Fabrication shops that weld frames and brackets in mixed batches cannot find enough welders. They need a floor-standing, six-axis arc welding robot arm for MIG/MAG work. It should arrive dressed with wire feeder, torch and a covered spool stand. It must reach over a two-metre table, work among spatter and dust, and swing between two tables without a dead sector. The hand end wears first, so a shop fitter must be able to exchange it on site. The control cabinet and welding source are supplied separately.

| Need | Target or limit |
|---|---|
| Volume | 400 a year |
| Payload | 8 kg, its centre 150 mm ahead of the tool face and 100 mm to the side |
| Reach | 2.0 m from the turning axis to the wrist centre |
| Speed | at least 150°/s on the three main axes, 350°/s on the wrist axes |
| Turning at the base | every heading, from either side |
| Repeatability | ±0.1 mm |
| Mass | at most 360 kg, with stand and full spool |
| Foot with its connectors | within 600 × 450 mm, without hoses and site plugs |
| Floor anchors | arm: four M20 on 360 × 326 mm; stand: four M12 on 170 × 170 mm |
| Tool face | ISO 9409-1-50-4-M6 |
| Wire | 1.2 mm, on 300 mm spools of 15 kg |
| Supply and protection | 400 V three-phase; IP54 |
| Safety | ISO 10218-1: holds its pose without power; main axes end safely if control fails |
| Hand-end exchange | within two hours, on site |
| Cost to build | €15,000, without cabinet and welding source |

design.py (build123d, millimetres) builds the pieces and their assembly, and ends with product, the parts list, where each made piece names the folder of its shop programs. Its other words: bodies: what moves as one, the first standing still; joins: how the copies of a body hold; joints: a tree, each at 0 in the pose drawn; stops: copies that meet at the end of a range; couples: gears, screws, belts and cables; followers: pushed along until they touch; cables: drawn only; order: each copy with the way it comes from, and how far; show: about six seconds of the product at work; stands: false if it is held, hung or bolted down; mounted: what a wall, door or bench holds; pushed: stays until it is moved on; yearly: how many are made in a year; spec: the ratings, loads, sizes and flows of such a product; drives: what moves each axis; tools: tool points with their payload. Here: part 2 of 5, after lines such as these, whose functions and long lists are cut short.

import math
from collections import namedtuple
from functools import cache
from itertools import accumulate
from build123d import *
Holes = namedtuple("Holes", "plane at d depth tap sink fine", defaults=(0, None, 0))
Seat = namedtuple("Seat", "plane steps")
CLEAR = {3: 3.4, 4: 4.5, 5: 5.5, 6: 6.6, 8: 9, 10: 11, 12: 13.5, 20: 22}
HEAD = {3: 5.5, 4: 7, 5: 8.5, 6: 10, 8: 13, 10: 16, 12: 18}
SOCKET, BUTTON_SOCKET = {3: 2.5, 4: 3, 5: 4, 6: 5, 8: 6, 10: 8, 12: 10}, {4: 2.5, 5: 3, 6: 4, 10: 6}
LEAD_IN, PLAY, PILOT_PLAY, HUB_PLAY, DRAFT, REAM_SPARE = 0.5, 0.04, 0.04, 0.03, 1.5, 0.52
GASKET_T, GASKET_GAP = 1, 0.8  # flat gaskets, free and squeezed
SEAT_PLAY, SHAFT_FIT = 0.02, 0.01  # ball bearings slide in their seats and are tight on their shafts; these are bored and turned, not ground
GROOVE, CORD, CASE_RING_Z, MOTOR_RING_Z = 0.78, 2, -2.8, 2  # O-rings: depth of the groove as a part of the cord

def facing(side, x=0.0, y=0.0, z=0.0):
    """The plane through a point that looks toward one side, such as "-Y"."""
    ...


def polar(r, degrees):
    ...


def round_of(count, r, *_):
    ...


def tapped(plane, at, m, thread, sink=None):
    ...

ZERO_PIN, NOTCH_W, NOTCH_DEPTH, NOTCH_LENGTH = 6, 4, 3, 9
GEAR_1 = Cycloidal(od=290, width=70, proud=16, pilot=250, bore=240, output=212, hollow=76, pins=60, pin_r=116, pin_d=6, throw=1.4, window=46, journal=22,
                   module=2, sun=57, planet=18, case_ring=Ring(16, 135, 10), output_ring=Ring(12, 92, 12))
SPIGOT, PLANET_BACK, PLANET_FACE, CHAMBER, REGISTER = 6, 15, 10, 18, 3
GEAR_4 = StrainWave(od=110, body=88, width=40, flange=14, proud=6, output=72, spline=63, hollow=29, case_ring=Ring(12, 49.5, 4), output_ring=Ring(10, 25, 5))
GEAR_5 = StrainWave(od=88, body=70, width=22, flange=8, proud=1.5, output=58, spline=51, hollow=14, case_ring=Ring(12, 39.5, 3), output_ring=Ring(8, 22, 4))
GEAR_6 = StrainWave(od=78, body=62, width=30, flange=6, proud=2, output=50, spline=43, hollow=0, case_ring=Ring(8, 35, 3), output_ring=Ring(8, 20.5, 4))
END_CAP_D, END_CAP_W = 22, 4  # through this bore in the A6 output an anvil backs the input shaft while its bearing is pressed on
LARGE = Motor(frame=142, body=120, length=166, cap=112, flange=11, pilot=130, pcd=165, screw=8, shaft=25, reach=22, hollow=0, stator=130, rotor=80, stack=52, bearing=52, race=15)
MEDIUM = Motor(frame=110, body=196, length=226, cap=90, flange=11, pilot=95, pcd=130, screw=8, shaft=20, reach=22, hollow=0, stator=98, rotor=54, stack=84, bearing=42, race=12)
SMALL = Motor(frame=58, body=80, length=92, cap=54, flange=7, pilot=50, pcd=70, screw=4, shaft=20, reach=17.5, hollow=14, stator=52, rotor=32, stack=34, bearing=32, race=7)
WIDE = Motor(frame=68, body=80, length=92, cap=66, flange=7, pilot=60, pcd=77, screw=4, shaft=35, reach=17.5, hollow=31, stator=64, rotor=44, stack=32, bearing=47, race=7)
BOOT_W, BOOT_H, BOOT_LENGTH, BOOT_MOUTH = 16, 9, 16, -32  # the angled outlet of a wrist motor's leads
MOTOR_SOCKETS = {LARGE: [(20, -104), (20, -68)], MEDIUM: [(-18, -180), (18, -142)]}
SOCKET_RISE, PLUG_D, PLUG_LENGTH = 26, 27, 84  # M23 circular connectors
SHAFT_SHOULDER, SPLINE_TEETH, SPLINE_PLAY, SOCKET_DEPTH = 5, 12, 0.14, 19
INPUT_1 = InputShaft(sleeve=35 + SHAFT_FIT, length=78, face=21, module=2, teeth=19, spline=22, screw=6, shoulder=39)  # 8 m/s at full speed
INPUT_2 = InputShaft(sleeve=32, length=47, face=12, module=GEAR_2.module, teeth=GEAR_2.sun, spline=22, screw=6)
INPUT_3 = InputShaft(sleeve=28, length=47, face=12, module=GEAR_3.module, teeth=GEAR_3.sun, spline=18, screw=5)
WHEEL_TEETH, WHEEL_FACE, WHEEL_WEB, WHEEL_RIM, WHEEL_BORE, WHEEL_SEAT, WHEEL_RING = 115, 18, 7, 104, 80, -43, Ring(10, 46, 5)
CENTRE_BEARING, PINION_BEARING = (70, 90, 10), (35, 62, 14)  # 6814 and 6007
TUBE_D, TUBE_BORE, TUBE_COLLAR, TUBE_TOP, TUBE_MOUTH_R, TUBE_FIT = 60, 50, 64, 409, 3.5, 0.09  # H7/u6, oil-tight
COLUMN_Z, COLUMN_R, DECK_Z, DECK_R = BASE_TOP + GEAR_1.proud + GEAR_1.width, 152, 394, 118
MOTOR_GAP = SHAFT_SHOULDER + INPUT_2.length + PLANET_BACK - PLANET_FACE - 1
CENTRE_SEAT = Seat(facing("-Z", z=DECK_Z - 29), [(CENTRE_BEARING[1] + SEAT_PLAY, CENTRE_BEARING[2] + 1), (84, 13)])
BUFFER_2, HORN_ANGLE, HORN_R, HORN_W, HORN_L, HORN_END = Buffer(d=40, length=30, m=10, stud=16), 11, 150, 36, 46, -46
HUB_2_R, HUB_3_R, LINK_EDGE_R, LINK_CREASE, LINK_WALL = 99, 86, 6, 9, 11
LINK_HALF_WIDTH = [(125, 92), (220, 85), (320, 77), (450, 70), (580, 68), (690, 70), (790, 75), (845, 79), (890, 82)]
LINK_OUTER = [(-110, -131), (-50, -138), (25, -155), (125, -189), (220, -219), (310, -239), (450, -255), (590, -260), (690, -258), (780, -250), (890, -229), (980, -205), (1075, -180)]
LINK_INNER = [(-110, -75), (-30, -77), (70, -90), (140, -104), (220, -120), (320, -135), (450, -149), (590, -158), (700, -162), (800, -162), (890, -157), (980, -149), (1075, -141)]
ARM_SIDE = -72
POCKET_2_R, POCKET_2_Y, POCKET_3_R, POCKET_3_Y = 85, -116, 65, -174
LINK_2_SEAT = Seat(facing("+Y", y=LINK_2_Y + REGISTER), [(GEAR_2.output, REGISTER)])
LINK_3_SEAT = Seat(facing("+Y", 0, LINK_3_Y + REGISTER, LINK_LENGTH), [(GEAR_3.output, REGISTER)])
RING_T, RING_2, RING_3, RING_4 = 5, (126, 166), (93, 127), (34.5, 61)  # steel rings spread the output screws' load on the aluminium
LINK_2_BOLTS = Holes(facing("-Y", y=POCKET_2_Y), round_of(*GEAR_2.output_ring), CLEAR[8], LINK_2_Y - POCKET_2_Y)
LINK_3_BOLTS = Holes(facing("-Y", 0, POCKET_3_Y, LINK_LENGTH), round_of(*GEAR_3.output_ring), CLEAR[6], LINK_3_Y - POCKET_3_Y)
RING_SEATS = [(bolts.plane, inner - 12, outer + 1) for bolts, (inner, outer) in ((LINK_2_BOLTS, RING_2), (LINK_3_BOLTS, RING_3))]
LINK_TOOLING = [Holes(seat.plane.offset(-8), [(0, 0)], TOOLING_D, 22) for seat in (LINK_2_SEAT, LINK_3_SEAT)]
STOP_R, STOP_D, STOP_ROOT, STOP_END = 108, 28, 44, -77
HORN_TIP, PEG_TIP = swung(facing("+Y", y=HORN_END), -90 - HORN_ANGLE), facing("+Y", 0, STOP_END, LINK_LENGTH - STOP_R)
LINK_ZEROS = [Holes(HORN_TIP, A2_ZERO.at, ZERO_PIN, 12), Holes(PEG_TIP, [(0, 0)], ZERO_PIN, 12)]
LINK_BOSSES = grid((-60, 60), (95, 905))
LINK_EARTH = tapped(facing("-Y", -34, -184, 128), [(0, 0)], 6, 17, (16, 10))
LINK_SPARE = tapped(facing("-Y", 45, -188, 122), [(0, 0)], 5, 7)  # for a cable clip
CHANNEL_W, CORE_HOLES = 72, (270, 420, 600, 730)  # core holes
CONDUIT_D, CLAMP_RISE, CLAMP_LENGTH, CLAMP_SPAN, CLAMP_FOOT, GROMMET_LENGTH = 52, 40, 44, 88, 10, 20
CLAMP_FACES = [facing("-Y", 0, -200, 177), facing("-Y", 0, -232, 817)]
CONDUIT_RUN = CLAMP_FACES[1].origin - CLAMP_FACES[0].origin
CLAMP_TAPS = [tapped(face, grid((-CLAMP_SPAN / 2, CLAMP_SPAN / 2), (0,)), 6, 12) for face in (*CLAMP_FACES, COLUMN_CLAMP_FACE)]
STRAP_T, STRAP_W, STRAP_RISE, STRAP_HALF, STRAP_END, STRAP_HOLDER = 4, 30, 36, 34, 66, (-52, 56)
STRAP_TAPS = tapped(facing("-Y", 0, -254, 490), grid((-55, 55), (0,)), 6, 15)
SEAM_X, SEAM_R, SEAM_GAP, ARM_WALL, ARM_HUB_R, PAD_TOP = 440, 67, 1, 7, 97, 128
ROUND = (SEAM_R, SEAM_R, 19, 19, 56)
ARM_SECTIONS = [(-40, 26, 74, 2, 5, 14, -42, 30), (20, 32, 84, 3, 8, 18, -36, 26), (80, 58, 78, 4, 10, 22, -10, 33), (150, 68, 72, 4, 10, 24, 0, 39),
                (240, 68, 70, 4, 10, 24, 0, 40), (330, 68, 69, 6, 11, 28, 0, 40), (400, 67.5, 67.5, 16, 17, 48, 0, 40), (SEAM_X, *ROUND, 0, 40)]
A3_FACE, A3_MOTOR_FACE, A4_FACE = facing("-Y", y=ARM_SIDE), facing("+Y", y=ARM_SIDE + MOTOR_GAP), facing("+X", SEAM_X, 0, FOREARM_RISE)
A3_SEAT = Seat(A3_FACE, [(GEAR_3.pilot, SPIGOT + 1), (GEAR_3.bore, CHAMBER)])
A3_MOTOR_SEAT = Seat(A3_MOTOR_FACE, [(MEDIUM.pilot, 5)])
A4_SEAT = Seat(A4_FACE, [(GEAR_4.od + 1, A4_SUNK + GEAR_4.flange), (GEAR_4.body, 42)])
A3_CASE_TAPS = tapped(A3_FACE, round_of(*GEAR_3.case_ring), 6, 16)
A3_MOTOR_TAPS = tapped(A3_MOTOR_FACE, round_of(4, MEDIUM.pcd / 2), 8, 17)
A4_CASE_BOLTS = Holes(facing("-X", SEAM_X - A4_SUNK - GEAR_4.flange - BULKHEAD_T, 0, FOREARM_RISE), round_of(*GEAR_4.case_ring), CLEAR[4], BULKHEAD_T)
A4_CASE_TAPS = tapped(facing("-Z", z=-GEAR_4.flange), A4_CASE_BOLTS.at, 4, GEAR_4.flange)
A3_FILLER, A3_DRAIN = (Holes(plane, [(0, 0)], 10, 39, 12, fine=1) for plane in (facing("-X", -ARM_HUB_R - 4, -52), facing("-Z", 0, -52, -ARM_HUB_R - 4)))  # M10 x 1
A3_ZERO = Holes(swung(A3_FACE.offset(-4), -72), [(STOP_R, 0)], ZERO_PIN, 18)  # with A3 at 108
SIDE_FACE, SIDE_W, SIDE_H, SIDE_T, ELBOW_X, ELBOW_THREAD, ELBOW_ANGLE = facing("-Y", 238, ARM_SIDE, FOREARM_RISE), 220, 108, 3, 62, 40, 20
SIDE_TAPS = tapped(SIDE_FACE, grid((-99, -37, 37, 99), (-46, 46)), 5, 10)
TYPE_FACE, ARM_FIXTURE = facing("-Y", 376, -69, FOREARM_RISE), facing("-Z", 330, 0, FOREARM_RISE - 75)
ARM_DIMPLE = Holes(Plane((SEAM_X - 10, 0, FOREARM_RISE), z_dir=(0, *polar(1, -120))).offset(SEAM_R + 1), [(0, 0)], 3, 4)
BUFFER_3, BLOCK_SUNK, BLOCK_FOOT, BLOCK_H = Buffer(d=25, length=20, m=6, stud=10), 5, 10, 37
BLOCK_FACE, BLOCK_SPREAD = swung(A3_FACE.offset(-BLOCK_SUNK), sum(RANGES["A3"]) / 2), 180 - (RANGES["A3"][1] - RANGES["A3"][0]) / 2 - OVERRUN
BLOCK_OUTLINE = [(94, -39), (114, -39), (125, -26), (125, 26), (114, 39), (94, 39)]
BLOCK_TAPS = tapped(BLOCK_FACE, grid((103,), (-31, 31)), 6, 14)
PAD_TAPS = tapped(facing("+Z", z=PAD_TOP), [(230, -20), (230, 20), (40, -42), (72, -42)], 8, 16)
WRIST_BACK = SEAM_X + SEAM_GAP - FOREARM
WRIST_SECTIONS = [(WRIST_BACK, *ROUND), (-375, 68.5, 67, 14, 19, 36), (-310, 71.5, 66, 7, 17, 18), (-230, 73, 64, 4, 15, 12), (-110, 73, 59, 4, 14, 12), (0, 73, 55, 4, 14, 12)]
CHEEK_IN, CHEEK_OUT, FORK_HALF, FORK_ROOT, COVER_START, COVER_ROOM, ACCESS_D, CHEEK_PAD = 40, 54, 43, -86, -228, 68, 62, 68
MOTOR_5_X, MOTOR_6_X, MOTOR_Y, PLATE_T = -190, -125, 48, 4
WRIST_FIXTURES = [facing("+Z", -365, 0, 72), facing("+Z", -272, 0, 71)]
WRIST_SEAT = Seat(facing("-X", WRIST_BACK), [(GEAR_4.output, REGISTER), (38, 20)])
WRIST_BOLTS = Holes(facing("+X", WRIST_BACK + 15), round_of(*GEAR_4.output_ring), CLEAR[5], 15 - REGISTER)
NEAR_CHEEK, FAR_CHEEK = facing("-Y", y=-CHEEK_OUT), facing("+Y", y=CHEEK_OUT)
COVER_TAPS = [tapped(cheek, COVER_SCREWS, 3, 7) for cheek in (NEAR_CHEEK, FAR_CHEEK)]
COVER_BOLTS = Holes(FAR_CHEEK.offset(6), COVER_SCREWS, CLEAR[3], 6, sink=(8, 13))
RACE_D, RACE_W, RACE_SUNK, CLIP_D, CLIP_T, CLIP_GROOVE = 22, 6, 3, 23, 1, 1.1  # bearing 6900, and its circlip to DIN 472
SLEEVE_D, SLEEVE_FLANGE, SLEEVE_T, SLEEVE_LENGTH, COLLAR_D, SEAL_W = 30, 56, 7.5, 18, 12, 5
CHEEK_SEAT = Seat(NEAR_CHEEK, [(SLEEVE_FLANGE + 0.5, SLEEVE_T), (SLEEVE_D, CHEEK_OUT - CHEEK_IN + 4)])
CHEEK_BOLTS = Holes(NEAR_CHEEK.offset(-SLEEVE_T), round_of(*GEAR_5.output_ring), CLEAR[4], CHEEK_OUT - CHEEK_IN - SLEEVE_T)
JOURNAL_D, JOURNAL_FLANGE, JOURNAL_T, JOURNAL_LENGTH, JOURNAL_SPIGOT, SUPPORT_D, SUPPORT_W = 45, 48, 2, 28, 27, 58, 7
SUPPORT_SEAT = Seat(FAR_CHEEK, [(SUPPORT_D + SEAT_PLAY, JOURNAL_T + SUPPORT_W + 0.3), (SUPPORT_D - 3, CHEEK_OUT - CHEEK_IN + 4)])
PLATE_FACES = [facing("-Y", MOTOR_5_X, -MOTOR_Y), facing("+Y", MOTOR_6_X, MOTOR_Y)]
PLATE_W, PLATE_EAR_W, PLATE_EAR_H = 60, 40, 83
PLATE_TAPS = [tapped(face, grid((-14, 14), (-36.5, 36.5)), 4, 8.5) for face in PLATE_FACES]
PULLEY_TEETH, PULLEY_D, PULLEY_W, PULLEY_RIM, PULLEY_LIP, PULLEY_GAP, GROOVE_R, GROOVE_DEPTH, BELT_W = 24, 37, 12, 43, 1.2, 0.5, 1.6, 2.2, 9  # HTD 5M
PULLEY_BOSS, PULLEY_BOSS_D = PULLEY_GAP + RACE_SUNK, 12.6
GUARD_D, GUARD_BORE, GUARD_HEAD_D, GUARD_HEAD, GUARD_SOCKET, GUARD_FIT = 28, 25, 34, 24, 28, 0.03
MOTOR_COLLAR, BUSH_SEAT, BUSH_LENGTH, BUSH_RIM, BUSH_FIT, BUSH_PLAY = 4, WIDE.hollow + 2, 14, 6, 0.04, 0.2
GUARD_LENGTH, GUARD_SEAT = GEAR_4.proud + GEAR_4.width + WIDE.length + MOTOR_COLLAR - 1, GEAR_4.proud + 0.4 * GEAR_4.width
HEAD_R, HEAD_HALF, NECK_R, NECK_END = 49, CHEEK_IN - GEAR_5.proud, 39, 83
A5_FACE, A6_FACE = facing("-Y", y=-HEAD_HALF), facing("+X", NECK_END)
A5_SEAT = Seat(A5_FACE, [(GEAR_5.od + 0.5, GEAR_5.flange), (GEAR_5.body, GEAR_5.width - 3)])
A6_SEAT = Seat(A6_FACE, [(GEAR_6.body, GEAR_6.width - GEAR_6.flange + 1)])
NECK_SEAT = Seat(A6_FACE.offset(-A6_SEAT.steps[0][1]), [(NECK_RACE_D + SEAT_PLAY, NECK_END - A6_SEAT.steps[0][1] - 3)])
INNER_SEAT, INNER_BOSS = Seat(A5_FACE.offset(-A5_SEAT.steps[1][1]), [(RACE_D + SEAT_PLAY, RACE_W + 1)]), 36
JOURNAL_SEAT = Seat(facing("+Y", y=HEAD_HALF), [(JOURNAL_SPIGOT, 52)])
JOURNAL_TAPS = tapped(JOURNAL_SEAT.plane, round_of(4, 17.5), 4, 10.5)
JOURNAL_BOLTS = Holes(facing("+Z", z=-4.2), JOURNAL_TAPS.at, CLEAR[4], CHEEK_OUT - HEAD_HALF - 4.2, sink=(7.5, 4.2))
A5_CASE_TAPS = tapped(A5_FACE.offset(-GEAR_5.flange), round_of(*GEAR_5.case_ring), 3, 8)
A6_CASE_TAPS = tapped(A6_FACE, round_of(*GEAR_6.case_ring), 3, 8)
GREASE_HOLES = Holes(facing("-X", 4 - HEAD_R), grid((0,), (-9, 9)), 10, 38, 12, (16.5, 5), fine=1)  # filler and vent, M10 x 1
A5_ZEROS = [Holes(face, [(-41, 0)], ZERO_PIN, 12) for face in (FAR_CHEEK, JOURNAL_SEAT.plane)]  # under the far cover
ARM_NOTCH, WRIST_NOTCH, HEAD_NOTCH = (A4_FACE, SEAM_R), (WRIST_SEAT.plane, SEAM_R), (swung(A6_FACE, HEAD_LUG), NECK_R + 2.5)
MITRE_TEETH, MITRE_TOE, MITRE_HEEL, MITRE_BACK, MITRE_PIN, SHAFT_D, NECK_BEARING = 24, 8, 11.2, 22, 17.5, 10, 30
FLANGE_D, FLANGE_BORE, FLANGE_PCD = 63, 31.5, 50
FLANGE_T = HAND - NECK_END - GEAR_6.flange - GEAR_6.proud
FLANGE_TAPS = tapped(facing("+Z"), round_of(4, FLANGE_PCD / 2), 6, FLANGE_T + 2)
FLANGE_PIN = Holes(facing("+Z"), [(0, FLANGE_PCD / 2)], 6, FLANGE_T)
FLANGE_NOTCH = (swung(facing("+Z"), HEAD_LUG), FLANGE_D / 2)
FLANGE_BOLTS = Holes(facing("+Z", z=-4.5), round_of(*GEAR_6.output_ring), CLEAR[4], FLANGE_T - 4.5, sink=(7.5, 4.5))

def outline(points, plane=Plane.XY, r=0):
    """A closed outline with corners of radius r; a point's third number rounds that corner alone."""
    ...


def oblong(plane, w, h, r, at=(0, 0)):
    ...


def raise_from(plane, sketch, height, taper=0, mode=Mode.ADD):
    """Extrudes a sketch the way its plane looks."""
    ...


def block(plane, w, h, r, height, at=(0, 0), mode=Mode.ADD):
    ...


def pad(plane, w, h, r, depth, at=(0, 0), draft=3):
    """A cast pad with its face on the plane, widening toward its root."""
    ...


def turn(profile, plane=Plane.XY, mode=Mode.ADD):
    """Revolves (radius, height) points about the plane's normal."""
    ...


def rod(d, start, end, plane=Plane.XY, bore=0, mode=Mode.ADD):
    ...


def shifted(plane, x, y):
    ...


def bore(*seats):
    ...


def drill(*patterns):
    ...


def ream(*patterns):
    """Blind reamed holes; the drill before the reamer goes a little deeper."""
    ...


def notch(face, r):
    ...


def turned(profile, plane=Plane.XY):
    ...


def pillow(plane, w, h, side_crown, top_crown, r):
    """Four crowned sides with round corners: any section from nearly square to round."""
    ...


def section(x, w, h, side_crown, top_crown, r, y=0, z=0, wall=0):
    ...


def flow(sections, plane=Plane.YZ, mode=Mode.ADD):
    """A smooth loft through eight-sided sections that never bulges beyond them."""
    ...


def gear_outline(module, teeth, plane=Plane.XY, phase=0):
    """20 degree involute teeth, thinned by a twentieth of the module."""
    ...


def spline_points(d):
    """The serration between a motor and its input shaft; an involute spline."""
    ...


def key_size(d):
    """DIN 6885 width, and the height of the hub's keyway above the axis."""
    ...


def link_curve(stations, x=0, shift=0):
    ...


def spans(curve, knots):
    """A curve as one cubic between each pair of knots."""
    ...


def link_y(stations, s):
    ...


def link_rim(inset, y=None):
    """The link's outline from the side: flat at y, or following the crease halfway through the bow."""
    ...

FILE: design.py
def link_bow(x):
    """The link's outline from the front; it thins away from the parting."""
    lean = abs(x) * math.tan(math.radians(DRAFT))
    outer, inner = link_curve(LINK_OUTER, x, lean), link_curve(LINK_INNER, x, -lean)
    return Wire([*spans(outer, [s for s, _ in LINK_OUTER]), Edge.make_line(outer @ 1, inner @ 1), *spans(inner, [s for s, _ in LINK_INNER]), Edge.make_line(inner @ 0, outer @ 0)])


@cache
def link_skin():
    with BuildPart() as skin:
        add(Solid.make_loft([link_rim(LINK_CREASE, -10), link_rim(0), link_rim(LINK_CREASE, -320)], ruled=True))
        add(Solid.make_loft([link_bow(x) for x in (-110, 0, 110)], ruled=True), mode=Mode.INTERSECT)
        bowed = [f for f in skin.faces() if abs(f.normal_at().Y) > 0.7]
        flanks = [e for f in skin.faces() if f not in bowed for e in f.edges()]
        fillet([e for f in bowed for e in f.edges() if e in flanks], LINK_EDGE_R)
        for seat, r, depth in ((LINK_2_SEAT, 89, 36), (LINK_3_SEAT, 68, 36)):
            rod(2 * r, 0, -depth, seat.plane)
        for x, s in LINK_BOSSES:  # for the fixture
            turn([(0, 3), (7, 3), (10, -10), (0, -10)], facing("-Y", x, link_y(LINK_OUTER, s), s))
        turn([(0, 0), (STOP_D / 2 - 2, 0), (STOP_D / 2, -2), (STOP_ROOT / 2, -88), (0, -88)], PEG_TIP)
        loft([oblong(HORN_TIP.offset(-depth), HORN_L + flare, HORN_W + 2 * flare, 4 + flare / 2, (HORN_R, 0)) for depth, flare in ((0, 0), (46, 0), (72, 16))], ruled=True)
    return skin.part


def channel_floor(s):
    return CLAMP_FACES[0].origin.Y + CONDUIT_RUN.Y * (s - CLAMP_FACES[0].origin.Z) / CONDUIT_RUN.Z - 4


@cache
def link_cores():
    with BuildPart() as cores:
        rooms = []
        # The walls thicken under the clamps outside, and under horn and peg inside.
        for s, w, extra, under in [(98, 93, 21, 10), (190, 87, 12, 10), *((s, w, 0, 0) for s, w in LINK_HALF_WIDTH[2:6]), (805, 75, 11, 6), (905, 83, 15, 10)]:
            outer, inner = channel_floor(s) + LINK_WALL + extra, link_y(LINK_INNER, s) - LINK_WALL - 1 - under
            rooms.append(oblong(facing("+Z", 0, (outer + inner) / 2, s), 2 * (w - LINK_WALL - 3), inner - outer, 10))
        flow(rooms, Plane.XY)
        fillet(cores.faces().filter_by(GeomType.PLANE).edges(), 5)
        flow([pillow(facing("+Z", 0, channel_floor(s) - 36, s), CHANNEL_W / 2 + 1, 36, 1, 1.5, 10) for s in (170, 825)], Plane.XY)
        for s in CORE_HOLES:
            rod(36, -LINK_WALL - 8, 8, facing("-Y", 0, channel_floor(s), s))
        for bolts, r, height in ((LINK_2_BOLTS, POCKET_2_R, 85), (LINK_3_BOLTS, POCKET_3_R, 75)):
            turn([(0, -22), (r - 27, -22, 10), (r - 23, 2, 2), (r, 2, 3), (r + 3, height), (0, height + 4)], bolts.plane)
        for seat, r in ((LINK_2_SEAT, 54), (LINK_3_SEAT, 38)):
            turn([(0, -8), (r, -8, 4), (r + 2, 30), (0, 32)], seat.plane)
    return cores.part


def make_link_arm():
    with BuildPart() as link:
        add(link_skin())
        add(link_cores(), mode=Mode.SUBTRACT)
        bore(LINK_2_SEAT, LINK_3_SEAT)
        for face in CLAMP_FACES:
            block(face, CLAMP_SPAN + 22, CLAMP_LENGTH + 4, 7, 40, mode=Mode.SUBTRACT)
        block(STRAP_TAPS.plane, 170, STRAP_W + 4, 7, 20, mode=Mode.SUBTRACT)
        for face, inner, outer in RING_SEATS:
            rod(outer, 0, 6, face, bore=inner, mode=Mode.SUBTRACT)
        drill(LINK_2_BOLTS, LINK_3_BOLTS, *CLAMP_TAPS[:2], STRAP_TAPS, *LINK_TOOLING, LINK_EARTH, LINK_SPARE)
        ream(*LINK_ZEROS)
    return link.part


@cache
def arm_skin():
    with BuildPart() as skin:
        flow([section(*row) for row in ARM_SECTIONS])
        turn([(0, 0), (ARM_HUB_R - 3, 0), (ARM_HUB_R, -4), (ARM_HUB_R - 1, -26), (80, -MOTOR_GAP - 3), (0, -MOTOR_GAP - 3)], A3_FACE)
        pad(SIDE_FACE, SIDE_W + 54, SIDE_H + 6, 14, 26, at=(-24, 0))
        pad(TYPE_FACE, 24, 70, 4, 16, draft=12)
        pad(PAD_TAPS.plane, 26, 66, 10, 26, at=(230, 0))
        pad(PAD_TAPS.plane, 58, 26, 10, 30, at=(56, -42))
        for hole in (A3_FILLER, A3_DRAIN):
            turn([(0, 0), (8.5, 0), (10, -1.5), (12, -18), (0, -18)], hole.plane)
        pad(ARM_FIXTURE, 44, 22, 6, 12, draft=15)
        pad(facing("-Y", 170, -62, -24), 190, 7, 3, 54, draft=DRAFT)  # rib under the side plate
        pad(A3_ZERO.plane, 30, 20, 6, A3_ZERO.depth, at=(STOP_R - 6, 0))
        turn([(0, 0), (76, 0), (80, 110), (0, 110)], A3_MOTOR_FACE, Mode.SUBTRACT)
    return skin.part


@cache
def arm_cores():
    with BuildPart() as cores:
        flow([section(92, 48, 66, 4, 9, 20, -3, 35), *(section(x, *row[1:], wall=ARM_WALL) for x, row in zip((150, 240, 330, SEAM_X - 40), ARM_SECTIONS[3:]))])
        fillet(cores.faces().filter_by(GeomType.PLANE).edges(), 5)
        extrude(outline([(34, 80), (66, 62), (84, 36), (110, 36), (110, 96), (34, 98)], Plane.XZ.offset(29), 7), 17, both=True)
        block(SIDE_FACE, SIDE_W + 30, SIDE_H + 30, 10, -16, mode=Mode.SUBTRACT)
        loft([oblong(SIDE_FACE.offset(y), SIDE_W - 42 - less, SIDE_H - 32 - less, 10) for y, less in ((-24, 0), (30, 4))])
        turn([(0, -50), (GEAR_4.body / 2 - 3.5, -50), (GEAR_4.body / 2 - 3.5, 45), (0, 47)], A4_FACE)
        turn([(0, -MOTOR_GAP - 45), (39, -MOTOR_GAP - 45), (41, ARM_SIDE), (41, 25 - MOTOR_GAP, 3), (66, 25 - MOTOR_GAP, 6), (65, 28), (0, 28)], A3_FACE)
    return cores.part


def block_floor():
    with BuildSketch(BLOCK_FACE) as floor:
        add(outline(BLOCK_OUTLINE, r=6))
        offset(amount=2 * PLAY)
    return floor.sketch


def make_arm_housing():
    with BuildPart() as arm:
        add(arm_skin())
        add(arm_cores(), mode=Mode.SUBTRACT)
        bore(A3_SEAT, A3_MOTOR_SEAT, A4_SEAT)
        raise_from(BLOCK_FACE, block_floor(), BLOCK_SUNK, mode=Mode.SUBTRACT)
        notch(*ARM_NOTCH)
        rod(GEAR_4.od, 0, 5, A4_CASE_BOLTS.plane, mode=Mode.SUBTRACT)
        drill(A3_CASE_TAPS, A3_MOTOR_TAPS, A4_CASE_BOLTS, SIDE_TAPS, BLOCK_TAPS, PAD_TAPS, A3_FILLER, A3_DRAIN, A3_ZERO)
        r, depth = ARM_DIMPLE.d / 2, ARM_DIMPLE.depth
        turn([(0, 0), (r, 0), (r, -depth), (0, -depth - 0.6 * r)], ARM_DIMPLE.plane, Mode.SUBTRACT)
    return arm.part


@cache
def wrist_form():
    """The outside of the wrist with both covers on."""
    with BuildPart() as form:
        flow([section(*row) for row in WRIST_SECTIONS])
        revolve(form.faces().sort_by(Axis.X)[-1].split(Plane.XY), Axis.Y, 180)
    return form.part


@cache
def wrist_skin():
    with BuildPart() as skin:
        add(wrist_form())
        for cheek in (NEAR_CHEEK, FAR_CHEEK):
            block(cheek, 400, 200, 1, 40, at=(COVER_START + 200, 0), mode=Mode.SUBTRACT)
        for face in WRIST_FIXTURES:
            pad(face, 26, 18, 5, 12, draft=20)
    return skin.part


@cache
def wrist_core():
    with BuildPart() as core:
        loft([oblong(facing("+Z", z=z), 90 - root, 2 * FORK_HALF, r, ((90 + root) / 2, 0)) for z, root, r in
              ((-80, -150, 40), (-35, FORK_ROOT, 10), (35, FORK_ROOT, 10), (80, -150, 40))], ruled=True)
        for cheek in (NEAR_CHEEK, FAR_CHEEK):
            rod(CHEEK_PAD, 0, CHEEK_IN - CHEEK_OUT, cheek, mode=Mode.SUBTRACT)
        flow([section(WRIST_BACK + 17, *ROUND, wall=7), *(section(*row, wall=7) for row in WRIST_SECTIONS[1:3]), section(-262, 62, 56, 5, 13, 12),
              section(-232, 35, 54, 1, 4, 8), section(-135, 35, 51, 1, 4, 8), section(FORK_ROOT - 12, 35, 30, 1, 2, 8)])
        fillet(core.edges().group_by(Axis.X)[0], 5)
        block(facing("+X", FORK_ROOT - 7), 2 * MOTOR_Y - 2, 64, 3, -160)
        rod(ACCESS_D, FORK_ROOT - 10, FORK_ROOT + 15, facing("+X"))
        for face in PLATE_FACES:
            loft([oblong(face.offset(y), PLATE_W + 3 - less, PLATE_W + 3 - less, 6) for y, less in ((-8, 0), (32, 2))])
            block(face.offset(-24), BOOT_W + 2, 2 * BOOT_H + 6, 2, 40, at=(0, math.copysign(SMALL.frame / 2, face.y_dir.Z)))  # lets the motor's leads pass
    return core.part


def make_wrist_housing():
    with BuildPart() as wrist:
        add(wrist_skin())
        add(wrist_core(), mode=Mode.SUBTRACT)
        bore(WRIST_SEAT, CHEEK_SEAT, SUPPORT_SEAT)
        notch(*WRIST_NOTCH)
        rod(RING_4[1] + 1, 0, 4, WRIST_BOLTS.plane, mode=Mode.SUBTRACT)
        for face in PLATE_FACES:
            block(face, PLATE_EAR_W + 5, PLATE_EAR_H + 1, 4, 10, mode=Mode.SUBTRACT)
        drill(WRIST_BOLTS, CHEEK_BOLTS, *COVER_TAPS, *PLATE_TAPS, A5_ZEROS[0])
    return wrist.part


@cache
def cover_skin():
    with BuildPart() as skin:
        add(wrist_form())
        raise_from(FAR_CHEEK, oblong(FAR_CHEEK.offset(GASKET_GAP), 400, 200, 5, (COVER_START + 200.8, 0)), 40, taper=DRAFT, mode=Mode.INTERSECT)
        loft([oblong(FAR_CHEEK.offset(17.6 + rise), 160 + rise, 42 + rise, 3, (-104, 0)) for rise in (0, 3)], mode=Mode.SUBTRACT)  # sunk name field
    return skin.part


def cover_core():
    with BuildPart() as core:
        loft([oblong(FAR_CHEEK.offset(y), 2 * r - MOTOR_5_X, 2 * r, r - 1, (MOTOR_5_X / 2, 0)) for y, r in ((-20, 31), (0, 32), (COVER_ROOM - CHEEK_OUT, 27))], ruled=True)
        fillet(core.edges().group_by(Axis.Y)[-1], 3)
    return core.part


def make_wrist_cover():
    with BuildPart() as cover:
        add(cover_skin())
        add(cover_core(), mode=Mode.SUBTRACT)
        drill(COVER_BOLTS)
    return cover.part


@cache
def head_skin():
    with BuildPart() as skin:
        rod(2 * HEAD_R, -HEAD_HALF, HEAD_HALF, Plane((0, 0, 0), x_dir=(-1, 0, 0), z_dir=(0, 1, 0)))
        turn([(0, 0), (NECK_R - 2, 0), (NECK_R - 2, 54), (NECK_R, 60), (NECK_R, NECK_END), (0, NECK_END)], facing("+X"))
        face, top = HEAD_NOTCH
        turn([(0, 0), (8, 0), (8, -NOTCH_LENGTH), (4, -NOTCH_LENGTH - 4), (0, -NOTCH_LENGTH - 4)], shifted(face, top - 8, 0))
    return skin.part


def make_swivel_head():
    with BuildPart() as head:
        add(head_skin())
        bore(A5_SEAT, INNER_SEAT, JOURNAL_SEAT, A6_SEAT, NECK_SEAT)
        rod(GEAR_5.body, 0, -GEAR_5.width - 1, A5_FACE, bore=INNER_BOSS, mode=Mode.SUBTRACT)
        notch(*HEAD_NOTCH)
        drill(A5_CASE_TAPS, JOURNAL_TAPS, A6_CASE_TAPS, GREASE_HOLES)
        ream(A5_ZEROS[1])
    return head.part


# ---- Two-stage cycloidal reducers: z = 0 is the case's mounting face, the output looks along +z
def stack(g):
    """Heights that bound the rear bearing, the two discs and the front bearing."""
    return [k * (g.width - 2) / 4 - 4 for k in range(5)]


def crank_circle(g):
    return g.module * (g.sun + g.planet) / 2


def cranks(g, angle=0):
    """Where the three cranks stand when the carrier has turned by this angle."""
    return [Rot(0, 0, angle) * Pos(*polar(crank_circle(g), a)) * Rot(0, 0, -g.pins * angle) for a in (0, 120, 240)]


def discs(g, angle=0):
    return [Rot(0, 0, angle + 180 * k) * Pos(*polar(g.throw, -g.pins * angle), stack(g)[k + 1] + 0.2 * k) for k in (0, 1)]


def reduction(g):
    return 1 + g.pins * g.planet / g.sun


def case_bolts(g):
    return Holes(facing("+Z", z=g.width), round_of(*g.case_ring), CLEAR[g.case_ring.m], g.width)


def output_taps(g):
    return tapped(facing("+Z", z=g.width + g.proud), round_of(*g.output_ring), g.output_ring.m, 2 * g.output_ring.m + 1)


def make_reducer_case(g):
    z, pilot = stack(g), (g.pilot - PILOT_PLAY) / 2
    with BuildPart() as case:
        turn([(g.bore / 2, -SPIGOT), (g.pilot / 2 - 1, -SPIGOT), (pilot, 1 - SPIGOT), *grooved_pilot(g.pilot, CASE_RING_Z, CORD),
              (pilot, 0), (g.od / 2, 0), (g.od / 2, g.width - 1), (g.od / 2 - 1, g.width),
              (g.bore / 2, g.width), (g.bore / 2, z[3]), (g.pin_r + 0.5, z[3]), (g.pin_r + 0.5, z[1]), (g.bore / 2, z[1])])
        drill(case_bolts(g))
        with BuildSketch(Plane.XY.offset(z[1])):
            with PolarLocations(g.pin_r, g.pins):
                Circle(g.pin_d / 2)
        extrude(amount=z[3] - z[1])
    return case.part


def make_reducer_carrier(g):
    z, top, r = stack(g), g.width + g.proud, g.output / 2
    with BuildPart() as carrier:
        turn([(0, z[3]), (r, z[3]), (r, top - 5), (r - PILOT_PLAY / 2, top - 4), (r - PILOT_PLAY / 2, top - 0.5), (r - 0.6, top), (0, top)])
        with BuildSketch(Plane.XY.offset(z[1])):
            with PolarLocations(crank_circle(g), 3, 60):
                Circle(g.window / 2 - g.throw - 0.5)
        extrude(amount=z[3] - z[1])
        rod(g.output, z[0], z[1])
        with BuildSketch(Plane.XY.offset(z[0])):
            with Locations(*cranks(g)):
                Circle(g.journal / 2 + PLAY)
        extrude(amount=z[4] - z[0] - 2, mode=Mode.SUBTRACT)
        rod(g.hollow, z[0], top if g is GEAR_1 else z[1], mode=Mode.SUBTRACT)
        if g is GEAR_1:
            rod(g.hollow + 6, 4 - PLAY, 8 + PLAY, mode=Mode.SUBTRACT)
        drill(output_taps(g))
    return carrier.part


def make_main_bearing(g):
    """Angular contact ball bearing, drawn as its two rings and their balls in one."""
    inner, outer, width = g.output / 2 + PLAY, g.bore / 2, stack(g)[1] - stack(g)[0]
    middle, land = (inner + outer) / 2, (outer - inner) / 3.5
    with BuildPart() as bearing:
        with BuildSketch(Plane.XZ):
            with Locations((inner + land / 2, width / 2), (outer - land / 2, width / 2)):
                Rectangle(land, width)
            with Locations((middle, width / 2)):
                RegularPolygon(land * 1.2, 8, rotation=22.5)
        revolve()
    return bearing.part


def make_lip_seal(shaft, housing, width):
    """Drawn free: the lip stands inside the shaft that it presses on."""
    a, b = shaft / 2, housing / 2 + 0.15
    return turned([(a + 0.2, 0), (a + 2, 0), (a + 3, width - 1.5), (b - 2, width - 1.5), (b - 2, 0), (b, 0), (b, width), (a + 1, width), (a + 0.6, 2.6), (a - 0.8, 1.6), (a - 0.8, 0.6)])


def make_o_ring(pilot, cord):
    with BuildPart() as ring:
        Torus((pilot - GROOVE * cord) / 2, cord / 2)
    return ring.part


def grooved_pilot(d, middle, cord):
    """The groove of an O-ring in a pilot, from below to above."""
    r, floor = (d - PILOT_PLAY) / 2, d / 2 - GROOVE * cord
    return [(r, middle - 0.7 * cord), (floor, middle - 0.7 * cord), (floor, middle + 0.7 * cord), (r, middle + 0.7 * cord)]


def make_crankshaft(g):
    z = stack(g)
    with BuildPart() as crank:
        rod(g.journal, -PLANET_BACK, z[4] - 2.1)
        for side, low, high in ((1, z[1] + 0.15, z[2] - 1), (-1, z[2] + 1, z[3] - 0.15)):
            rod(g.window - 2 * PLAY, low, high, facing("+Z", side * g.throw))
        raise_from(Plane.XY, gear_outline(g.module, g.planet, Plane.XY.offset(-PLANET_BACK), 180 + 180 / g.planet), PLANET_FACE)
    return crank.part

def make_cycloid_disc(g):
    """One lobe fewer than the case has pins."""
    def flank(t):
        centre = Vector(polar(g.pin_r, t)) - Vector(polar(g.throw, g.pins * t))
        way = (Vector(polar(g.pin_r, t + 90)) - Vector(polar(g.throw * g.pins, g.pins * t + 90))).normalized()
        return centre + Vector(-way.Y, way.X) * (g.pin_d / 2 + 0.1)

    lobe, parts = 360 / (g.pins - 1), (0, 0.05, 0.13, 0.28, 0.5, 0.72, 0.87, 0.95, 1)
    rim = Wire([Edge.make_three_point_arc(*(flank((k + p) * lobe) for p in parts[i:i + 3])) for k in range(g.pins - 1) for i in (0, 2, 4, 6)])
    windows = [Wire.make_circle(g.window / 2, facing("+Z", *polar(crank_circle(g), a))) for a in range(0, 360, 60)]
    with BuildPart() as disc:
        raise_from(Plane.XY, Pos(0, 0, 0.15) * Face(rim, [*windows, Wire.make_circle(g.hollow / 2)]), stack(g)[2] - stack(g)[1] - 0.5)
    return disc.part


WHEEL_TAPS = tapped(facing("-Z", z=WHEEL_SEAT), round_of(*WHEEL_RING), WHEEL_RING.m, 11)
WHEEL_BOLTS = Holes(facing("+Z", z=WHEEL_WEB), WHEEL_TAPS.at, CLEAR[WHEEL_RING.m], WHEEL_WEB)
WHEEL_DISH = [(WHEEL_RIM, WHEEL_FACE), (WHEEL_RIM - 4, WHEEL_WEB)]
CENTRE_SHOULDER = COLUMN_Z - CENTRE_SEAT.plane.origin.Z - 0.7


def make_centre_gear():
    """The hollow input of the A1 reducer. Its lower end runs in the carrier, its upper end in a bearing of the column."""
    journal, top, pilot, flange = (CENTRE_BEARING[0] + SHAFT_FIT) / 2, CENTRE_SHOULDER - CENTRE_BEARING[2], (WHEEL_BORE - HUB_PLAY) / 2, WHEEL_RING.r + 6
    with BuildPart() as gear:
        turn([(0, top), (journal - LEAD_IN, top), (journal, top + LEAD_IN), (journal, CENTRE_SHOULDER), (journal + 2.5, CENTRE_SHOULDER), (journal + 2.5, WHEEL_SEAT - WHEEL_WEB - 3),
              (pilot, WHEEL_SEAT - WHEEL_WEB), (pilot, WHEEL_SEAT), (flange, WHEEL_SEAT), (flange, WHEEL_SEAT + 16), (pilot, WHEEL_SEAT + 16), (pilot, -PLANET_BACK),
              (GEAR_1.hollow / 2 - PLAY, -PLANET_BACK), (GEAR_1.hollow / 2 - PLAY, stack(GEAR_1)[1] - 1), (0, stack(GEAR_1)[1] - 1)])
        raise_from(Plane.XY, gear_outline(GEAR_1.module, GEAR_1.sun, Plane.XY.offset(-PLANET_BACK)), PLANET_FACE + 0.9)
        rod(GEAR_1.hollow + 5, 4, 8)
        rod(TUBE_D + 1, top, 30, mode=Mode.SUBTRACT)
        drill(WHEEL_TAPS)
    return gear.part


def make_a1_wheel():
    with BuildPart() as wheel:
        raise_from(Plane.XY, gear_outline(INPUT_1.module, WHEEL_TEETH), WHEEL_FACE)
        turn([(0, WHEEL_FACE), *WHEEL_DISH, (0, WHEEL_WEB)], mode=Mode.SUBTRACT)
        bore(Seat(facing("-Z"), [(WHEEL_BORE, WHEEL_FACE)]))
        drill(WHEEL_BOLTS)
    return wheel.part


def input_profile(s):
    """The turned blank, from the motor's shoulder: a sleeve, a collar where a bearing supports it, a neck for the hob to run out, and the pinion."""
    tip, pilot, hole, neck = s.module * (s.teeth + 2) / 2, s.spline / 2 - 1.25, CLEAR[s.screw] / 2, s.module * (s.teeth - 2.5) / 2 - 0.2
    waist = [(s.sleeve / 2, s.shoulder), (tip, s.shoulder), (tip, s.shoulder + 2), (neck, s.shoulder + 5)] if s.shoulder else [(s.sleeve / 2, 18.5), (tip, 22.5), (neck, 25.5)]
    outside = [(s.sleeve / 2 - 1, 0), (s.sleeve / 2, 1), *waist, (neck, s.length - s.face), (tip, s.length - s.face), (tip, s.length)]
    return outside, [(hole, s.length), (hole, SOCKET_DEPTH), (s.spline / 2 + 0.3, SOCKET_DEPTH), (s.spline / 2 + 0.3, SOCKET_DEPTH - 3), (pilot, SOCKET_DEPTH - 3), (pilot, 0)]


def make_input_shaft(s):
    outside, inside = input_profile(s)
    with BuildPart() as shaft:
        turn([*outside[:-2], (outside[-3][0], s.length), *inside])
        teeth = gear_outline(s.module, s.teeth, Plane.XY.offset(s.length))
        raise_from(Plane.XY, Face(teeth.outer_wire(), [Wire.make_circle(inside[0][0], Plane.XY.offset(s.length))]), -s.face)
        raise_from(Plane.XY, outline(spline_points(s.spline)), SOCKET_DEPTH - 2, mode=Mode.SUBTRACT)
    return shaft.part


def make_a1_input_shaft():
    return make_input_shaft(INPUT_1)


def make_a2_input_shaft():
    return make_input_shaft(INPUT_2)


def make_a3_input_shaft():
    return make_input_shaft(INPUT_3)


# ---- Strain wave units: z = 0 is the case's face on the output side
def wave_bolts(g):
    m = g.case_ring.m
    return Holes(facing("+Z", z=-m - 0.2), round_of(*g.case_ring), CLEAR[m], g.flange - m - 0.2, sink=(HEAD[m] + 0.5, m + 0.2))


def wave_taps(g):
    return Holes(facing("+Z", z=g.proud), round_of(*g.output_ring), g.output_ring.m, g.proud + 0.4 * g.width - 1.5, g.proud + 0.4 * g.width - 2)


def make_wave_case(g):
    race, teeth, body = g.output / 2 + 4, g.spline / 2 + 0.1, (g.body - PLAY) / 2
    rear = {GEAR_4: WIDE.pilot / 2, GEAR_5: 25, GEAR_6: 6.6}[g]
    with BuildPart() as case:
        turn([(race, 0), (g.od / 2 - 0.5, 0), (g.od / 2, -0.5), (g.od / 2, -g.flange), (body, -g.flange), (body, 0.5 - g.width), (body - 0.5, -g.width),
              (rear, -g.width), (rear, 3 - g.width), (teeth, 3.5 - g.width), (teeth, -0.4 * g.width - 0.2), (race, -0.4 * g.width - 0.2)])
        drill(*([A4_CASE_TAPS, A4_MOTOR_TAPS] if g is GEAR_4 else [wave_bolts(g)]))
    return case.part


def make_crossed_roller(g):
    inner, outer = (g.output + PLAY) / 2, g.output / 2 + 4
    return turned([(inner, -0.5), (outer, -0.5), (outer, -0.4 * g.width - 0.2), (inner, -0.4 * g.width - 0.2)])


def make_flexspline(g):
    r, cup, floor = (g.output - PLAY) / 2, g.spline / 2, -0.4 * g.width
    with BuildPart() as output:
        turn([(g.hollow / 2, g.proud), (r - 0.5, g.proud), (r, g.proud - 0.5), (r, floor), (cup, floor), (cup, 4 - g.width), (cup - 1, 4 - g.width), (cup - 1, floor), (g.hollow / 2, floor)])
        if g is GEAR_5:
            bore(Seat(facing("+Z", z=g.proud), [(SLEEVE_D, SLEEVE_LENGTH - CHEEK_OUT + CHEEK_IN + 0.5)]))
        if g is GEAR_6:
            rod(FLANGE_BORE - PLAY, 0, g.proud + 2)
            bore(Seat(facing("+Z", z=g.proud + 2), [(END_CAP_D, g.width)]))
        drill(wave_taps(g))
    return output.part


def keyway(d, start, end, mode, clearance=0):
    width, top = key_size(d)
    raise_from(Plane.XY, outline([(d / 2 - 2, -width / 2), (top - clearance, -width / 2), (top - clearance, width / 2), (d / 2 - 2, width / 2)], Plane.XY.offset(start)), end - start, mode=mode)


def make_wave_generator(g):
    with BuildPart() as cam:
        rod(g.spline - 2 - 2 * PLAY, 4 - g.width, 11 - g.width)
        if g is GEAR_4:
            rod(48, 4 - g.width, -0.4 * g.width - 0.2)
            rod(WIDE.shaft + HUB_PLAY, -g.width, 0, mode=Mode.SUBTRACT)
            keyway(WIDE.shaft, -g.width, 0, Mode.SUBTRACT)
        else:
            rod(16, 4 - g.width, -0.4 * g.width - 0.2)
        if g is GEAR_5:
            rod(13.6, 3 - g.width, 4 - g.width)
            rod(SHAFT_D + HUB_PLAY, -g.width, 0, mode=Mode.SUBTRACT)
            keyway(SHAFT_D, -g.width, 0, Mode.SUBTRACT)
        if g is GEAR_6:
            centre, stub = -NECK_END - g.flange, (SHAFT_D + SHAFT_FIT) / 2
            turn([(0, 5 - g.width), (6.5, 5 - g.width), (6.5, centre + NECK_BEARING + 8), (stub, centre + NECK_BEARING + 8), (stub, centre + MITRE_TOE), (0, centre + MITRE_TOE)])
            rod(3, -6, 6, facing("+X", z=centre + MITRE_PIN), mode=Mode.SUBTRACT)
    return cam.part


# ---- Servo motors: z = 0 is the flange, the shaft points along +z
A4_MOTOR_TAPS = tapped(facing("-Z", z=-GEAR_4.width), round_of(4, WIDE.pcd / 2), 4, 7)


def motor_stations(m):
    """Where the stack begins and ends, and where the rear shield begins and ends."""
    overhang = m.frame / 9
    front = -m.race - 1 - overhang
    shield = front - m.stack - overhang
    return front, front - m.stack, shield, shield - m.race


def motor_bolts(m):
    return Holes(facing("-Z", z=-m.flange), round_of(4, m.pcd / 2), CLEAR[m.screw], m.flange)


def motor_sockets(m):
    """The mouths of the angled power and resolver sockets."""
    if m is MEDIUM:
        return [facing("+Z", x, m.frame / 2 + SOCKET_RISE, z + 24) for x, z in MOTOR_SOCKETS[m]]
    return [facing("-X", x - 24, m.frame / 2 + SOCKET_RISE, z) for x, z in MOTOR_SOCKETS[m]]


def make_motor_housing(m):
    _, _, shield, behind = motor_stations(m)
    pilot = (m.pilot - PILOT_PLAY) / 2
    nose, groove = (3, []) if m.hollow else (4.5, grooved_pilot(m.pilot, MOTOR_RING_Z, CORD)[::-1])
    with BuildPart() as housing:
        with BuildSketch() as square:
            Rectangle(m.frame, m.frame)
            Circle(m.pcd / 2 + HEAD[m.screw] * 0.7, mode=Mode.INTERSECT)
        extrude(amount=-m.body)
        with BuildSketch(Plane.XY.offset(-m.flange)):
            with PolarLocations(m.pcd / 2 + 20, 4, 45):
                SlotCenterToCenter(40, HEAD[m.screw] * 1.4)
        extrude(amount=-m.body, mode=Mode.SUBTRACT)
        turn([(0, nose), (pilot - 0.5, nose), (pilot, nose - 0.5), *groove, (pilot, -m.body + 1), (m.cap / 2, -m.body + 1), (m.cap / 2, 0.04 * m.frame - m.length + 4),
              (m.cap / 2 - 0.06 * m.frame, -m.length), (0, -m.length)])
        turn([(0, nose), (m.shaft / 2 + 0.5, nose), (m.shaft / 2 + 0.5, -1), (m.bearing / 2, -1), (m.bearing / 2, -m.race - 1), (m.stator / 2, -m.race - 1), (m.stator / 2, shield),
              (m.bearing / 2, shield), (m.bearing / 2, behind), (m.cap * 0.42, behind), (m.cap * 0.42, 4 - m.length), (0, 4 - m.length)], mode=Mode.SUBTRACT)
        if m is WIDE:
            rod(BUSH_SEAT + 9, -m.length - MOTOR_COLLAR, -m.length)
        if m.hollow:
            rod(m.hollow + 2, -m.length - MOTOR_COLLAR, 5 - m.length, mode=Mode.SUBTRACT)
            block(facing("+Y", 0, m.frame / 2, BOOT_MOUTH + BOOT_LENGTH / 2), BOOT_W, BOOT_LENGTH, 1, BOOT_H)
        else:
            with BuildSketch(Plane.XY.offset(-m.body)):  # flutes between the cap's ribs
                with PolarLocations(m.cap / 2 + 6, 12, 15):
                    Circle(9)
            extrude(amount=m.body - m.length, mode=Mode.SUBTRACT)
            for (x, z), mouth in zip(MOTOR_SOCKETS[m], motor_sockets(m)):
                block(facing("+Y", x, m.frame / 2, z), 28, 28, 5, SOCKET_RISE + 15)
                rod(23, 0, -12, mouth)
        drill(motor_bolts(m))
    return housing.part


def make_motor_stator(m):
    front, back, _, _ = motor_stations(m)
    inner, outer, heads = m.rotor / 2 + 0.6, m.stator / 2, m.frame / 11
    return turned([(inner, front), (inner + 2, front + heads), (outer - 3, front + heads), (outer - 2, front), (outer, front), (outer, back), (outer - 2, back),
                   (outer - 3, back - heads), (inner + 2, back - heads), (inner, back)])


def rotor_tap(m):
    return tapped(facing("+Z", z=m.reach), [(0, 0)], (INPUT_2 if m is LARGE else INPUT_3).screw, 18)


def make_motor_rotor(m):
    front, back, shield, _ = motor_stations(m)
    r, shoulder, end = m.shaft / 2 - PLAY / 2, m.shaft / 2 + 2, m.reach if m.hollow else SHAFT_SHOULDER
    with BuildPart() as rotor:
        turn([(m.hollow / 2, end), (m.shaft / 2 - 0.5, end), (m.shaft / 2, end - 0.5), (m.shaft / 2, 0), (r, 0), (r, -m.race - 1.1), (shoulder, -m.race - 1.1), (shoulder, front), (m.rotor / 2, front),
              (m.rotor / 2, back), (shoulder, back), (shoulder, shield + 0.1), (r, shield + 0.1), (r, 5 - m.length), (m.hollow / 2, 5 - m.length)])
        if m.hollow:
            keyway(m.shaft, 7, end - 1, Mode.ADD, 0.2)
        else:
            raise_from(Plane.XY, outline(spline_points((INPUT_2 if m is LARGE else INPUT_3).spline - SPLINE_PLAY)), m.reach)
            drill(rotor_tap(m))
    return rotor.part


def make_ring(inner, outer, width):
    """A bearing or one of its rings, a washer or a spacer."""
    edge = min(0.3, (outer - inner) / 10)
    return turned([(inner / 2, 0), (outer / 2 - edge, 0), (outer / 2, edge), (outer / 2, width - edge), (outer / 2 - edge, width), (inner / 2, width)])


def make_motor_brake(m):
    """Magnet body, armature and counter plate of the spring-applied brake."""
    top, hub, r = motor_stations(m)[3], m.shaft / 2 + 0.5, m.cap * 0.42
    depth = (top + m.length - 4) * 0.6
    return turned([(hub, top), (r, top), (r, top - 0.55 * depth), (r - 4, top - 0.55 * depth), (r - 4, top - 0.8 * depth), (r - 1, top - 0.8 * depth), (r - 1, top - depth), (hub, top - depth)])


def make_motor_resolver(m):
    floor, hub = 4 - m.length, m.shaft / 2 + 0.5
    height = (motor_stations(m)[3] - floor) * 0.3
    return turned([(hub, floor), (m.cap * 0.42, floor), (m.cap * 0.42, floor + 2), (hub + 9, floor + 2), (hub + 9, floor + height), (hub, floor + height)])


def make_motor_plug():
    r = PLUG_D / 2
    return turned([(11.5, -8), (r, -8), (r, 14), (r - 1.5, 15), (r - 1.5, 18), (r - 0.5, 19), (r - 0.5, 48), (r - 2, 49), (r - 2, 53), (r - 1, 54), (r - 1, PLUG_LENGTH - 14),
                   (r - 5, PLUG_LENGTH - 8), (0, PLUG_LENGTH - 8), (0, 0), (11.5, 0)])


# ---- The wrist's transmission
PLATE_BOLTS = Holes(facing("+Z", z=PLATE_T), PLATE_TAPS[0].at, CLEAR[4], PLATE_T)
PLATE_MOTOR_TAPS = tapped(facing("+Z", z=PLATE_T), round_of(4, SMALL.pcd / 2), 4, PLATE_T + 2)


def make_motor_plate():
    """Slots let the motor slide to tension its belt."""
    with BuildPart() as plate:
        with BuildSketch():
            RectangleRounded(PLATE_W, PLATE_W, 5)
            RectangleRounded(PLATE_EAR_W, PLATE_EAR_H, 4)
            Circle(SMALL.pilot / 2 + 0.15, mode=Mode.SUBTRACT)
            with Locations(*PLATE_BOLTS.at):
                SlotCenterToCenter(2, CLEAR[4], mode=Mode.SUBTRACT)
        extrude(amount=PLATE_T)
        drill(PLATE_MOTOR_TAPS)
    return plate.part


def pulley_outline():
    with BuildSketch(Plane.XY.offset(PULLEY_LIP)) as teeth:
        Circle(PULLEY_D / 2)
        with PolarLocations(PULLEY_D / 2 - GROOVE_DEPTH + GROOVE_R + 1, PULLEY_TEETH):
            SlotCenterToCenter(2, 2 * GROOVE_R, mode=Mode.SUBTRACT)
    return teeth.sketch


def set_screw_hole(shaft):
    """From the root of a groove, a quarter turn from the key."""
    root = PULLEY_D / 2 - GROOVE_DEPTH
    return tapped(facing("+Y", 0, root, (PULLEY_W + PULLEY_LIP) / 2), [(0, 0)], 3, root - shaft / 2 + 1.5)


def make_pulley(shaft, boss):
    with BuildPart() as pulley:
        rod(PULLEY_RIM, 0, PULLEY_LIP)
        raise_from(Plane.XY, pulley_outline(), PULLEY_W - PULLEY_LIP)
        if boss:
            rod(PULLEY_BOSS_D, PULLEY_W, PULLEY_W + boss)
        bore(Seat(facing("+Z", z=PULLEY_W + boss), [(shaft + HUB_PLAY, PULLEY_W + boss)]))
        keyway(shaft, 0, PULLEY_W + boss, Mode.SUBTRACT)
        rod(3, 0, PULLEY_D / 2, facing("+Y", z=set_screw_hole(shaft).plane.origin.Z), mode=Mode.SUBTRACT)
    return pulley.part


def make_motor_pulley():
    return make_pulley(SMALL.shaft, 0)


def make_driven_pulley():
    """Its boss holds the bearing against the shaft's collar."""
    return make_pulley(SHAFT_D, PULLEY_BOSS)


def make_belt(motor_x):  # its back alone, without the teeth
    with BuildPart() as belt:
        with BuildSketch(Plane.XY.offset(PULLEY_GAP + PULLEY_LIP + 0.3)):
            with Locations((motor_x / 2, 0)):
                SlotCenterToCenter(-motor_x, PULLEY_D + 3.4)
                SlotCenterToCenter(-motor_x, PULLEY_D, mode=Mode.SUBTRACT)
        extrude(amount=BELT_W)
    return belt.part


JOURNAL_R, JOURNAL_BORE_R = (JOURNAL_D + SHAFT_FIT) / 2, (RACE_D + SEAT_PLAY) / 2
JOURNAL_GROOVE = RACE_SUNK - JOURNAL_LENGTH
JOURNAL_OUTSIDE = [(JOURNAL_FLANGE / 2, 0), (JOURNAL_FLANGE / 2, -JOURNAL_T), (JOURNAL_R, -JOURNAL_T), (JOURNAL_R, HEAD_HALF - CHEEK_OUT + 0.8), (JOURNAL_D / 2 - 0.5, HEAD_HALF - CHEEK_OUT),
                   ((JOURNAL_SPIGOT - PLAY) / 2, HEAD_HALF - CHEEK_OUT), ((JOURNAL_SPIGOT - PLAY) / 2, 1 - JOURNAL_LENGTH), (JOURNAL_SPIGOT / 2 - 0.5, -JOURNAL_LENGTH)]
JOURNAL_INSIDE, SLEEVE_INSIDE = ([(11.5, -length), (JOURNAL_BORE_R, 0.5 - length), (JOURNAL_BORE_R, -RACE_SUNK), (9.5, -RACE_SUNK), (9.5, 0)] for length in (JOURNAL_LENGTH, SLEEVE_LENGTH))
SLEEVE_R, SLEEVE_GROOVE = (SLEEVE_D - HUB_PLAY) / 2, -RACE_SUNK - RACE_W
SLEEVE_OUTSIDE = [(SLEEVE_FLANGE / 2, 0), (SLEEVE_FLANGE / 2, -SLEEVE_T), (SLEEVE_R, -SLEEVE_T), (SLEEVE_R, 1 - SLEEVE_LENGTH), (SLEEVE_R - LEAD_IN, -SLEEVE_LENGTH)]
SLEEVE_BOLTS = Holes(facing("+Z", z=-4.5), CHEEK_BOLTS.at, CLEAR[4], SLEEVE_T - 4.5, sink=(7.5, 4.5))
CROSS_END = CHEEK_OUT + PULLEY_GAP + PULLEY_W
CROSS_COLLAR = (CHEEK_OUT + JOURNAL_GROOVE + RACE_W, CHEEK_OUT - RACE_SUNK - RACE_W)
A5_HUB_END = HEAD_HALF + 3 - GEAR_5.width
INNER_RACE = A5_HUB_END - RACE_W
BELT_SHAFT_START = INNER_RACE + 0.3  # short of the bearing's end, so that screw and washer draw bearing and hub to the collar
BELT_SHAFT_COLLAR = (HEAD_HALF - 0.4 * GEAR_5.width - 0.2, CROSS_COLLAR[1])
BELT_SHAFT_TAP = tapped(facing("-Z", z=BELT_SHAFT_START), [(0, 0)], 4, 8)
KEY_LENGTH = 8
KEY_SEATS = [Plane((SHAFT_D / 2 - 1.8, 0, z), x_dir=(0, 0, 1), z_dir=(1, 0, 0)) for z in (CROSS_END - 6, A5_HUB_END + 6)]


def shaft_profile(start, collar, fit=SHAFT_FIT):
    inner, r, end = (SHAFT_D + fit) / 2, (SHAFT_D + SHAFT_FIT) / 2, CROSS_END
    return [(inner - 0.4, start), (inner, start + 0.4), (inner, collar[0]), (COLLAR_D / 2 - 0.3, collar[0]), (COLLAR_D / 2, collar[0] + 1), (COLLAR_D / 2, collar[1]),
            (r, collar[1]), (r, end - 0.4), (r - 0.4, end)]


def make_journal():
    """Screwed to the swivel head; carries the support bearing outside and the cross shaft's two bearings inside."""
    with BuildPart() as journal:
        turn(JOURNAL_OUTSIDE + JOURNAL_INSIDE)
        rod(CLIP_D, JOURNAL_GROOVE - CLIP_GROOVE, JOURNAL_GROOVE, mode=Mode.SUBTRACT)
        drill(JOURNAL_BOLTS)
    return journal.part


def make_a5_sleeve():
    """Centres the A5 reducer in the cheek, and carries the input shaft's outer bearing and its seal."""
    with BuildPart() as sleeve:
        turn(SLEEVE_OUTSIDE + SLEEVE_INSIDE)
        rod(CLIP_D, SLEEVE_GROOVE - CLIP_GROOVE, SLEEVE_GROOVE, mode=Mode.SUBTRACT)
        drill(SLEEVE_BOLTS)
    return sleeve.part


def make_shaft_seal():
    """Drawn free: the lip stands inside the collar that it presses on."""
    a, b = COLLAR_D / 2, RACE_D / 2 + 0.15
    return turned([(a + 0.3, 0), (a + 1.5, 0), (a + 2, SEAL_W - 1.5), (b - 1.4, SEAL_W - 1.5), (b - 1.4, 0), (b, 0), (b, SEAL_W), (a + 1.2, SEAL_W), (a + 0.5, 2.4), (a - 0.4, 1.6), (a - 0.4, 0.8)])


GUARD_SEAT_R, BUSH_R = (GEAR_4.hollow + GUARD_FIT) / 2, (BUSH_SEAT + BUSH_FIT) / 2
GUARD_OUTSIDE = [(GUARD_D / 2 - LEAD_IN, -GUARD_LENGTH), (GUARD_D / 2, LEAD_IN - GUARD_LENGTH), (GUARD_D / 2, -GUARD_SEAT - 2), (GUARD_SEAT_R, -GUARD_SEAT), (GUARD_SEAT_R, 0),
                 (GUARD_HEAD_D / 2, 0), (GUARD_HEAD_D / 2, GUARD_HEAD - 2), (GUARD_HEAD_D / 2 - 1, GUARD_HEAD)]
GUARD_INSIDE = [(GUARD_SOCKET / 2 + 1, GUARD_HEAD), (GUARD_SOCKET / 2, GUARD_HEAD - 2), (GUARD_SOCKET / 2, GUARD_HEAD - GROMMET_LENGTH), (GUARD_BORE / 2, GUARD_HEAD - GROMMET_LENGTH),
                (GUARD_BORE / 2, 1 - GUARD_LENGTH), (GUARD_BORE / 2 + 0.3, -GUARD_LENGTH)]
BUSH_OUTSIDE = [(BUSH_R - LEAD_IN, -BUSH_LENGTH), (BUSH_R, LEAD_IN - BUSH_LENGTH), (BUSH_R, -BUSH_RIM), (BUSH_SEAT / 2 + 3, -BUSH_RIM), (BUSH_SEAT / 2 + 3, 0)]
BUSH_BORE, BUSH_THROAT, BUSH_MOUTH_R = GUARD_D + BUSH_PLAY, GUARD_BORE - 0.5, 5


def make_guard_tube():
    """Its head holds the grommet that grips the cables on the turning side of A4."""
    with BuildPart() as tube:
        turn(GUARD_OUTSIDE + GUARD_INSIDE)
    return tube.part


def make_guard_bush():
    """The greased plain bearing of the guard tube; its rounded mouth covers the end of the tube."""
    with BuildPart() as bush:
        turn([*BUSH_OUTSIDE, (BUSH_THROAT / 2, 0, BUSH_MOUTH_R), (BUSH_THROAT / 2, -BUSH_RIM), (BUSH_BORE / 2, -BUSH_RIM), (BUSH_BORE / 2, -BUSH_LENGTH)])
    return bush.part


def make_key():
    with BuildPart() as key:
        with BuildSketch():
            SlotOverall(KEY_LENGTH, 3)
        extrude(amount=3)
    return key.part


def make_cross_shaft():
    with BuildPart() as shaft:
        turn([(0, MITRE_TOE), *shaft_profile(MITRE_TOE, CROSS_COLLAR), (0, CROSS_END)])
        add(KEY_SEATS[0] * make_key(), mode=Mode.SUBTRACT)
        rod(3, -6, 6, facing("+X", z=MITRE_PIN), mode=Mode.SUBTRACT)
    return shaft.part


def make_a5_input_shaft():
    with BuildPart() as shaft:
        turn([(0, BELT_SHAFT_START), *shaft_profile(BELT_SHAFT_START, BELT_SHAFT_COLLAR, -SEAT_PLAY), (0, CROSS_END)])
        add([seat * make_key() for seat in KEY_SEATS], mode=Mode.SUBTRACT)
        drill(BELT_SHAFT_TAP)
    return shaft.part


def make_mitre_gear():
    """Module 1, with the cone's apex at the origin; teeth stand a quarter pitch off the pin, so that two alike mesh."""
    step = 360 / MITRE_TEETH
    tooth = ((-4.6, 0.86), (-3.5, 1), (-1.2, 1.115), (1.2, 1.115), (3.5, 1), (4.6, 0.86))
    with BuildPart() as gear:
        loft([outline([polar(z * r, (k + 0.25) * step + a) for k in range(MITRE_TEETH) for a, r in tooth], Plane.XY.offset(z)) for z in (MITRE_TOE, MITRE_HEEL)], ruled=True)
        rod(18, MITRE_HEEL, MITRE_BACK)
        rod(SHAFT_D + SHAFT_FIT, 0, MITRE_BACK, mode=Mode.SUBTRACT)
        rod(3, -10, 10, facing("+X", z=MITRE_PIN), mode=Mode.SUBTRACT)
    return gear.part


FLANGE_OUTSIDE = [(FLANGE_D / 2, -FLANGE_T), (FLANGE_D / 2, -0.5), (FLANGE_D / 2 - 0.5, 0)]
FLANGE_INSIDE = [(FLANGE_BORE / 2 + 0.3, 0), (FLANGE_BORE / 2, -0.3), (FLANGE_BORE / 2, -FLANGE_T)]


def make_tool_flange():
    with BuildPart() as flange:
        turn(FLANGE_OUTSIDE + FLANGE_INSIDE)
        notch(*FLANGE_NOTCH)
        drill(FLANGE_TAPS, FLANGE_PIN, FLANGE_BOLTS)
    return flange.part


# ---- Standard parts
@cache
def make_cap_screw(m, length):
    r = HEAD[m] / 2
    with BuildPart() as screw:
        turn([(0, -length), (m / 2 - 0.4, -length), (m / 2, 0.4 - length), (m / 2, 0), (r, 0), (r, 0.9 * m), (r - 0.1 * m, m), (0, m)])
        hexagon(Plane.XY.offset(m), SOCKET[m], -0.55 * m, Mode.SUBTRACT)
    return screw.part


@cache
def make_button_screw(m, length):
    with BuildPart() as screw:
        turn([(0, -length), (m / 2 - 0.4, -length), (m / 2, 0.4 - length), (m / 2, 0), (0.95 * m, 0), (0.95 * m, 0.1 * m), (0.75 * m, 0.35 * m), (0.45 * m, 0.55 * m), (0, 0.55 * m)])
        hexagon(Plane.XY.offset(0.55 * m), BUTTON_SOCKET[m], -0.4 * m, Mode.SUBTRACT)
    return screw.part


def make_set_screw(m, length):
    with BuildPart() as screw:
        turn([(0, -length), (m / 2 - 0.35, -length), (m / 2, 0.35 - length), (m / 2, 0), (0, 0)])
        hexagon(Plane.XY, m / 2, -m / 2 - 0.8, Mode.SUBTRACT)
    return screw.part
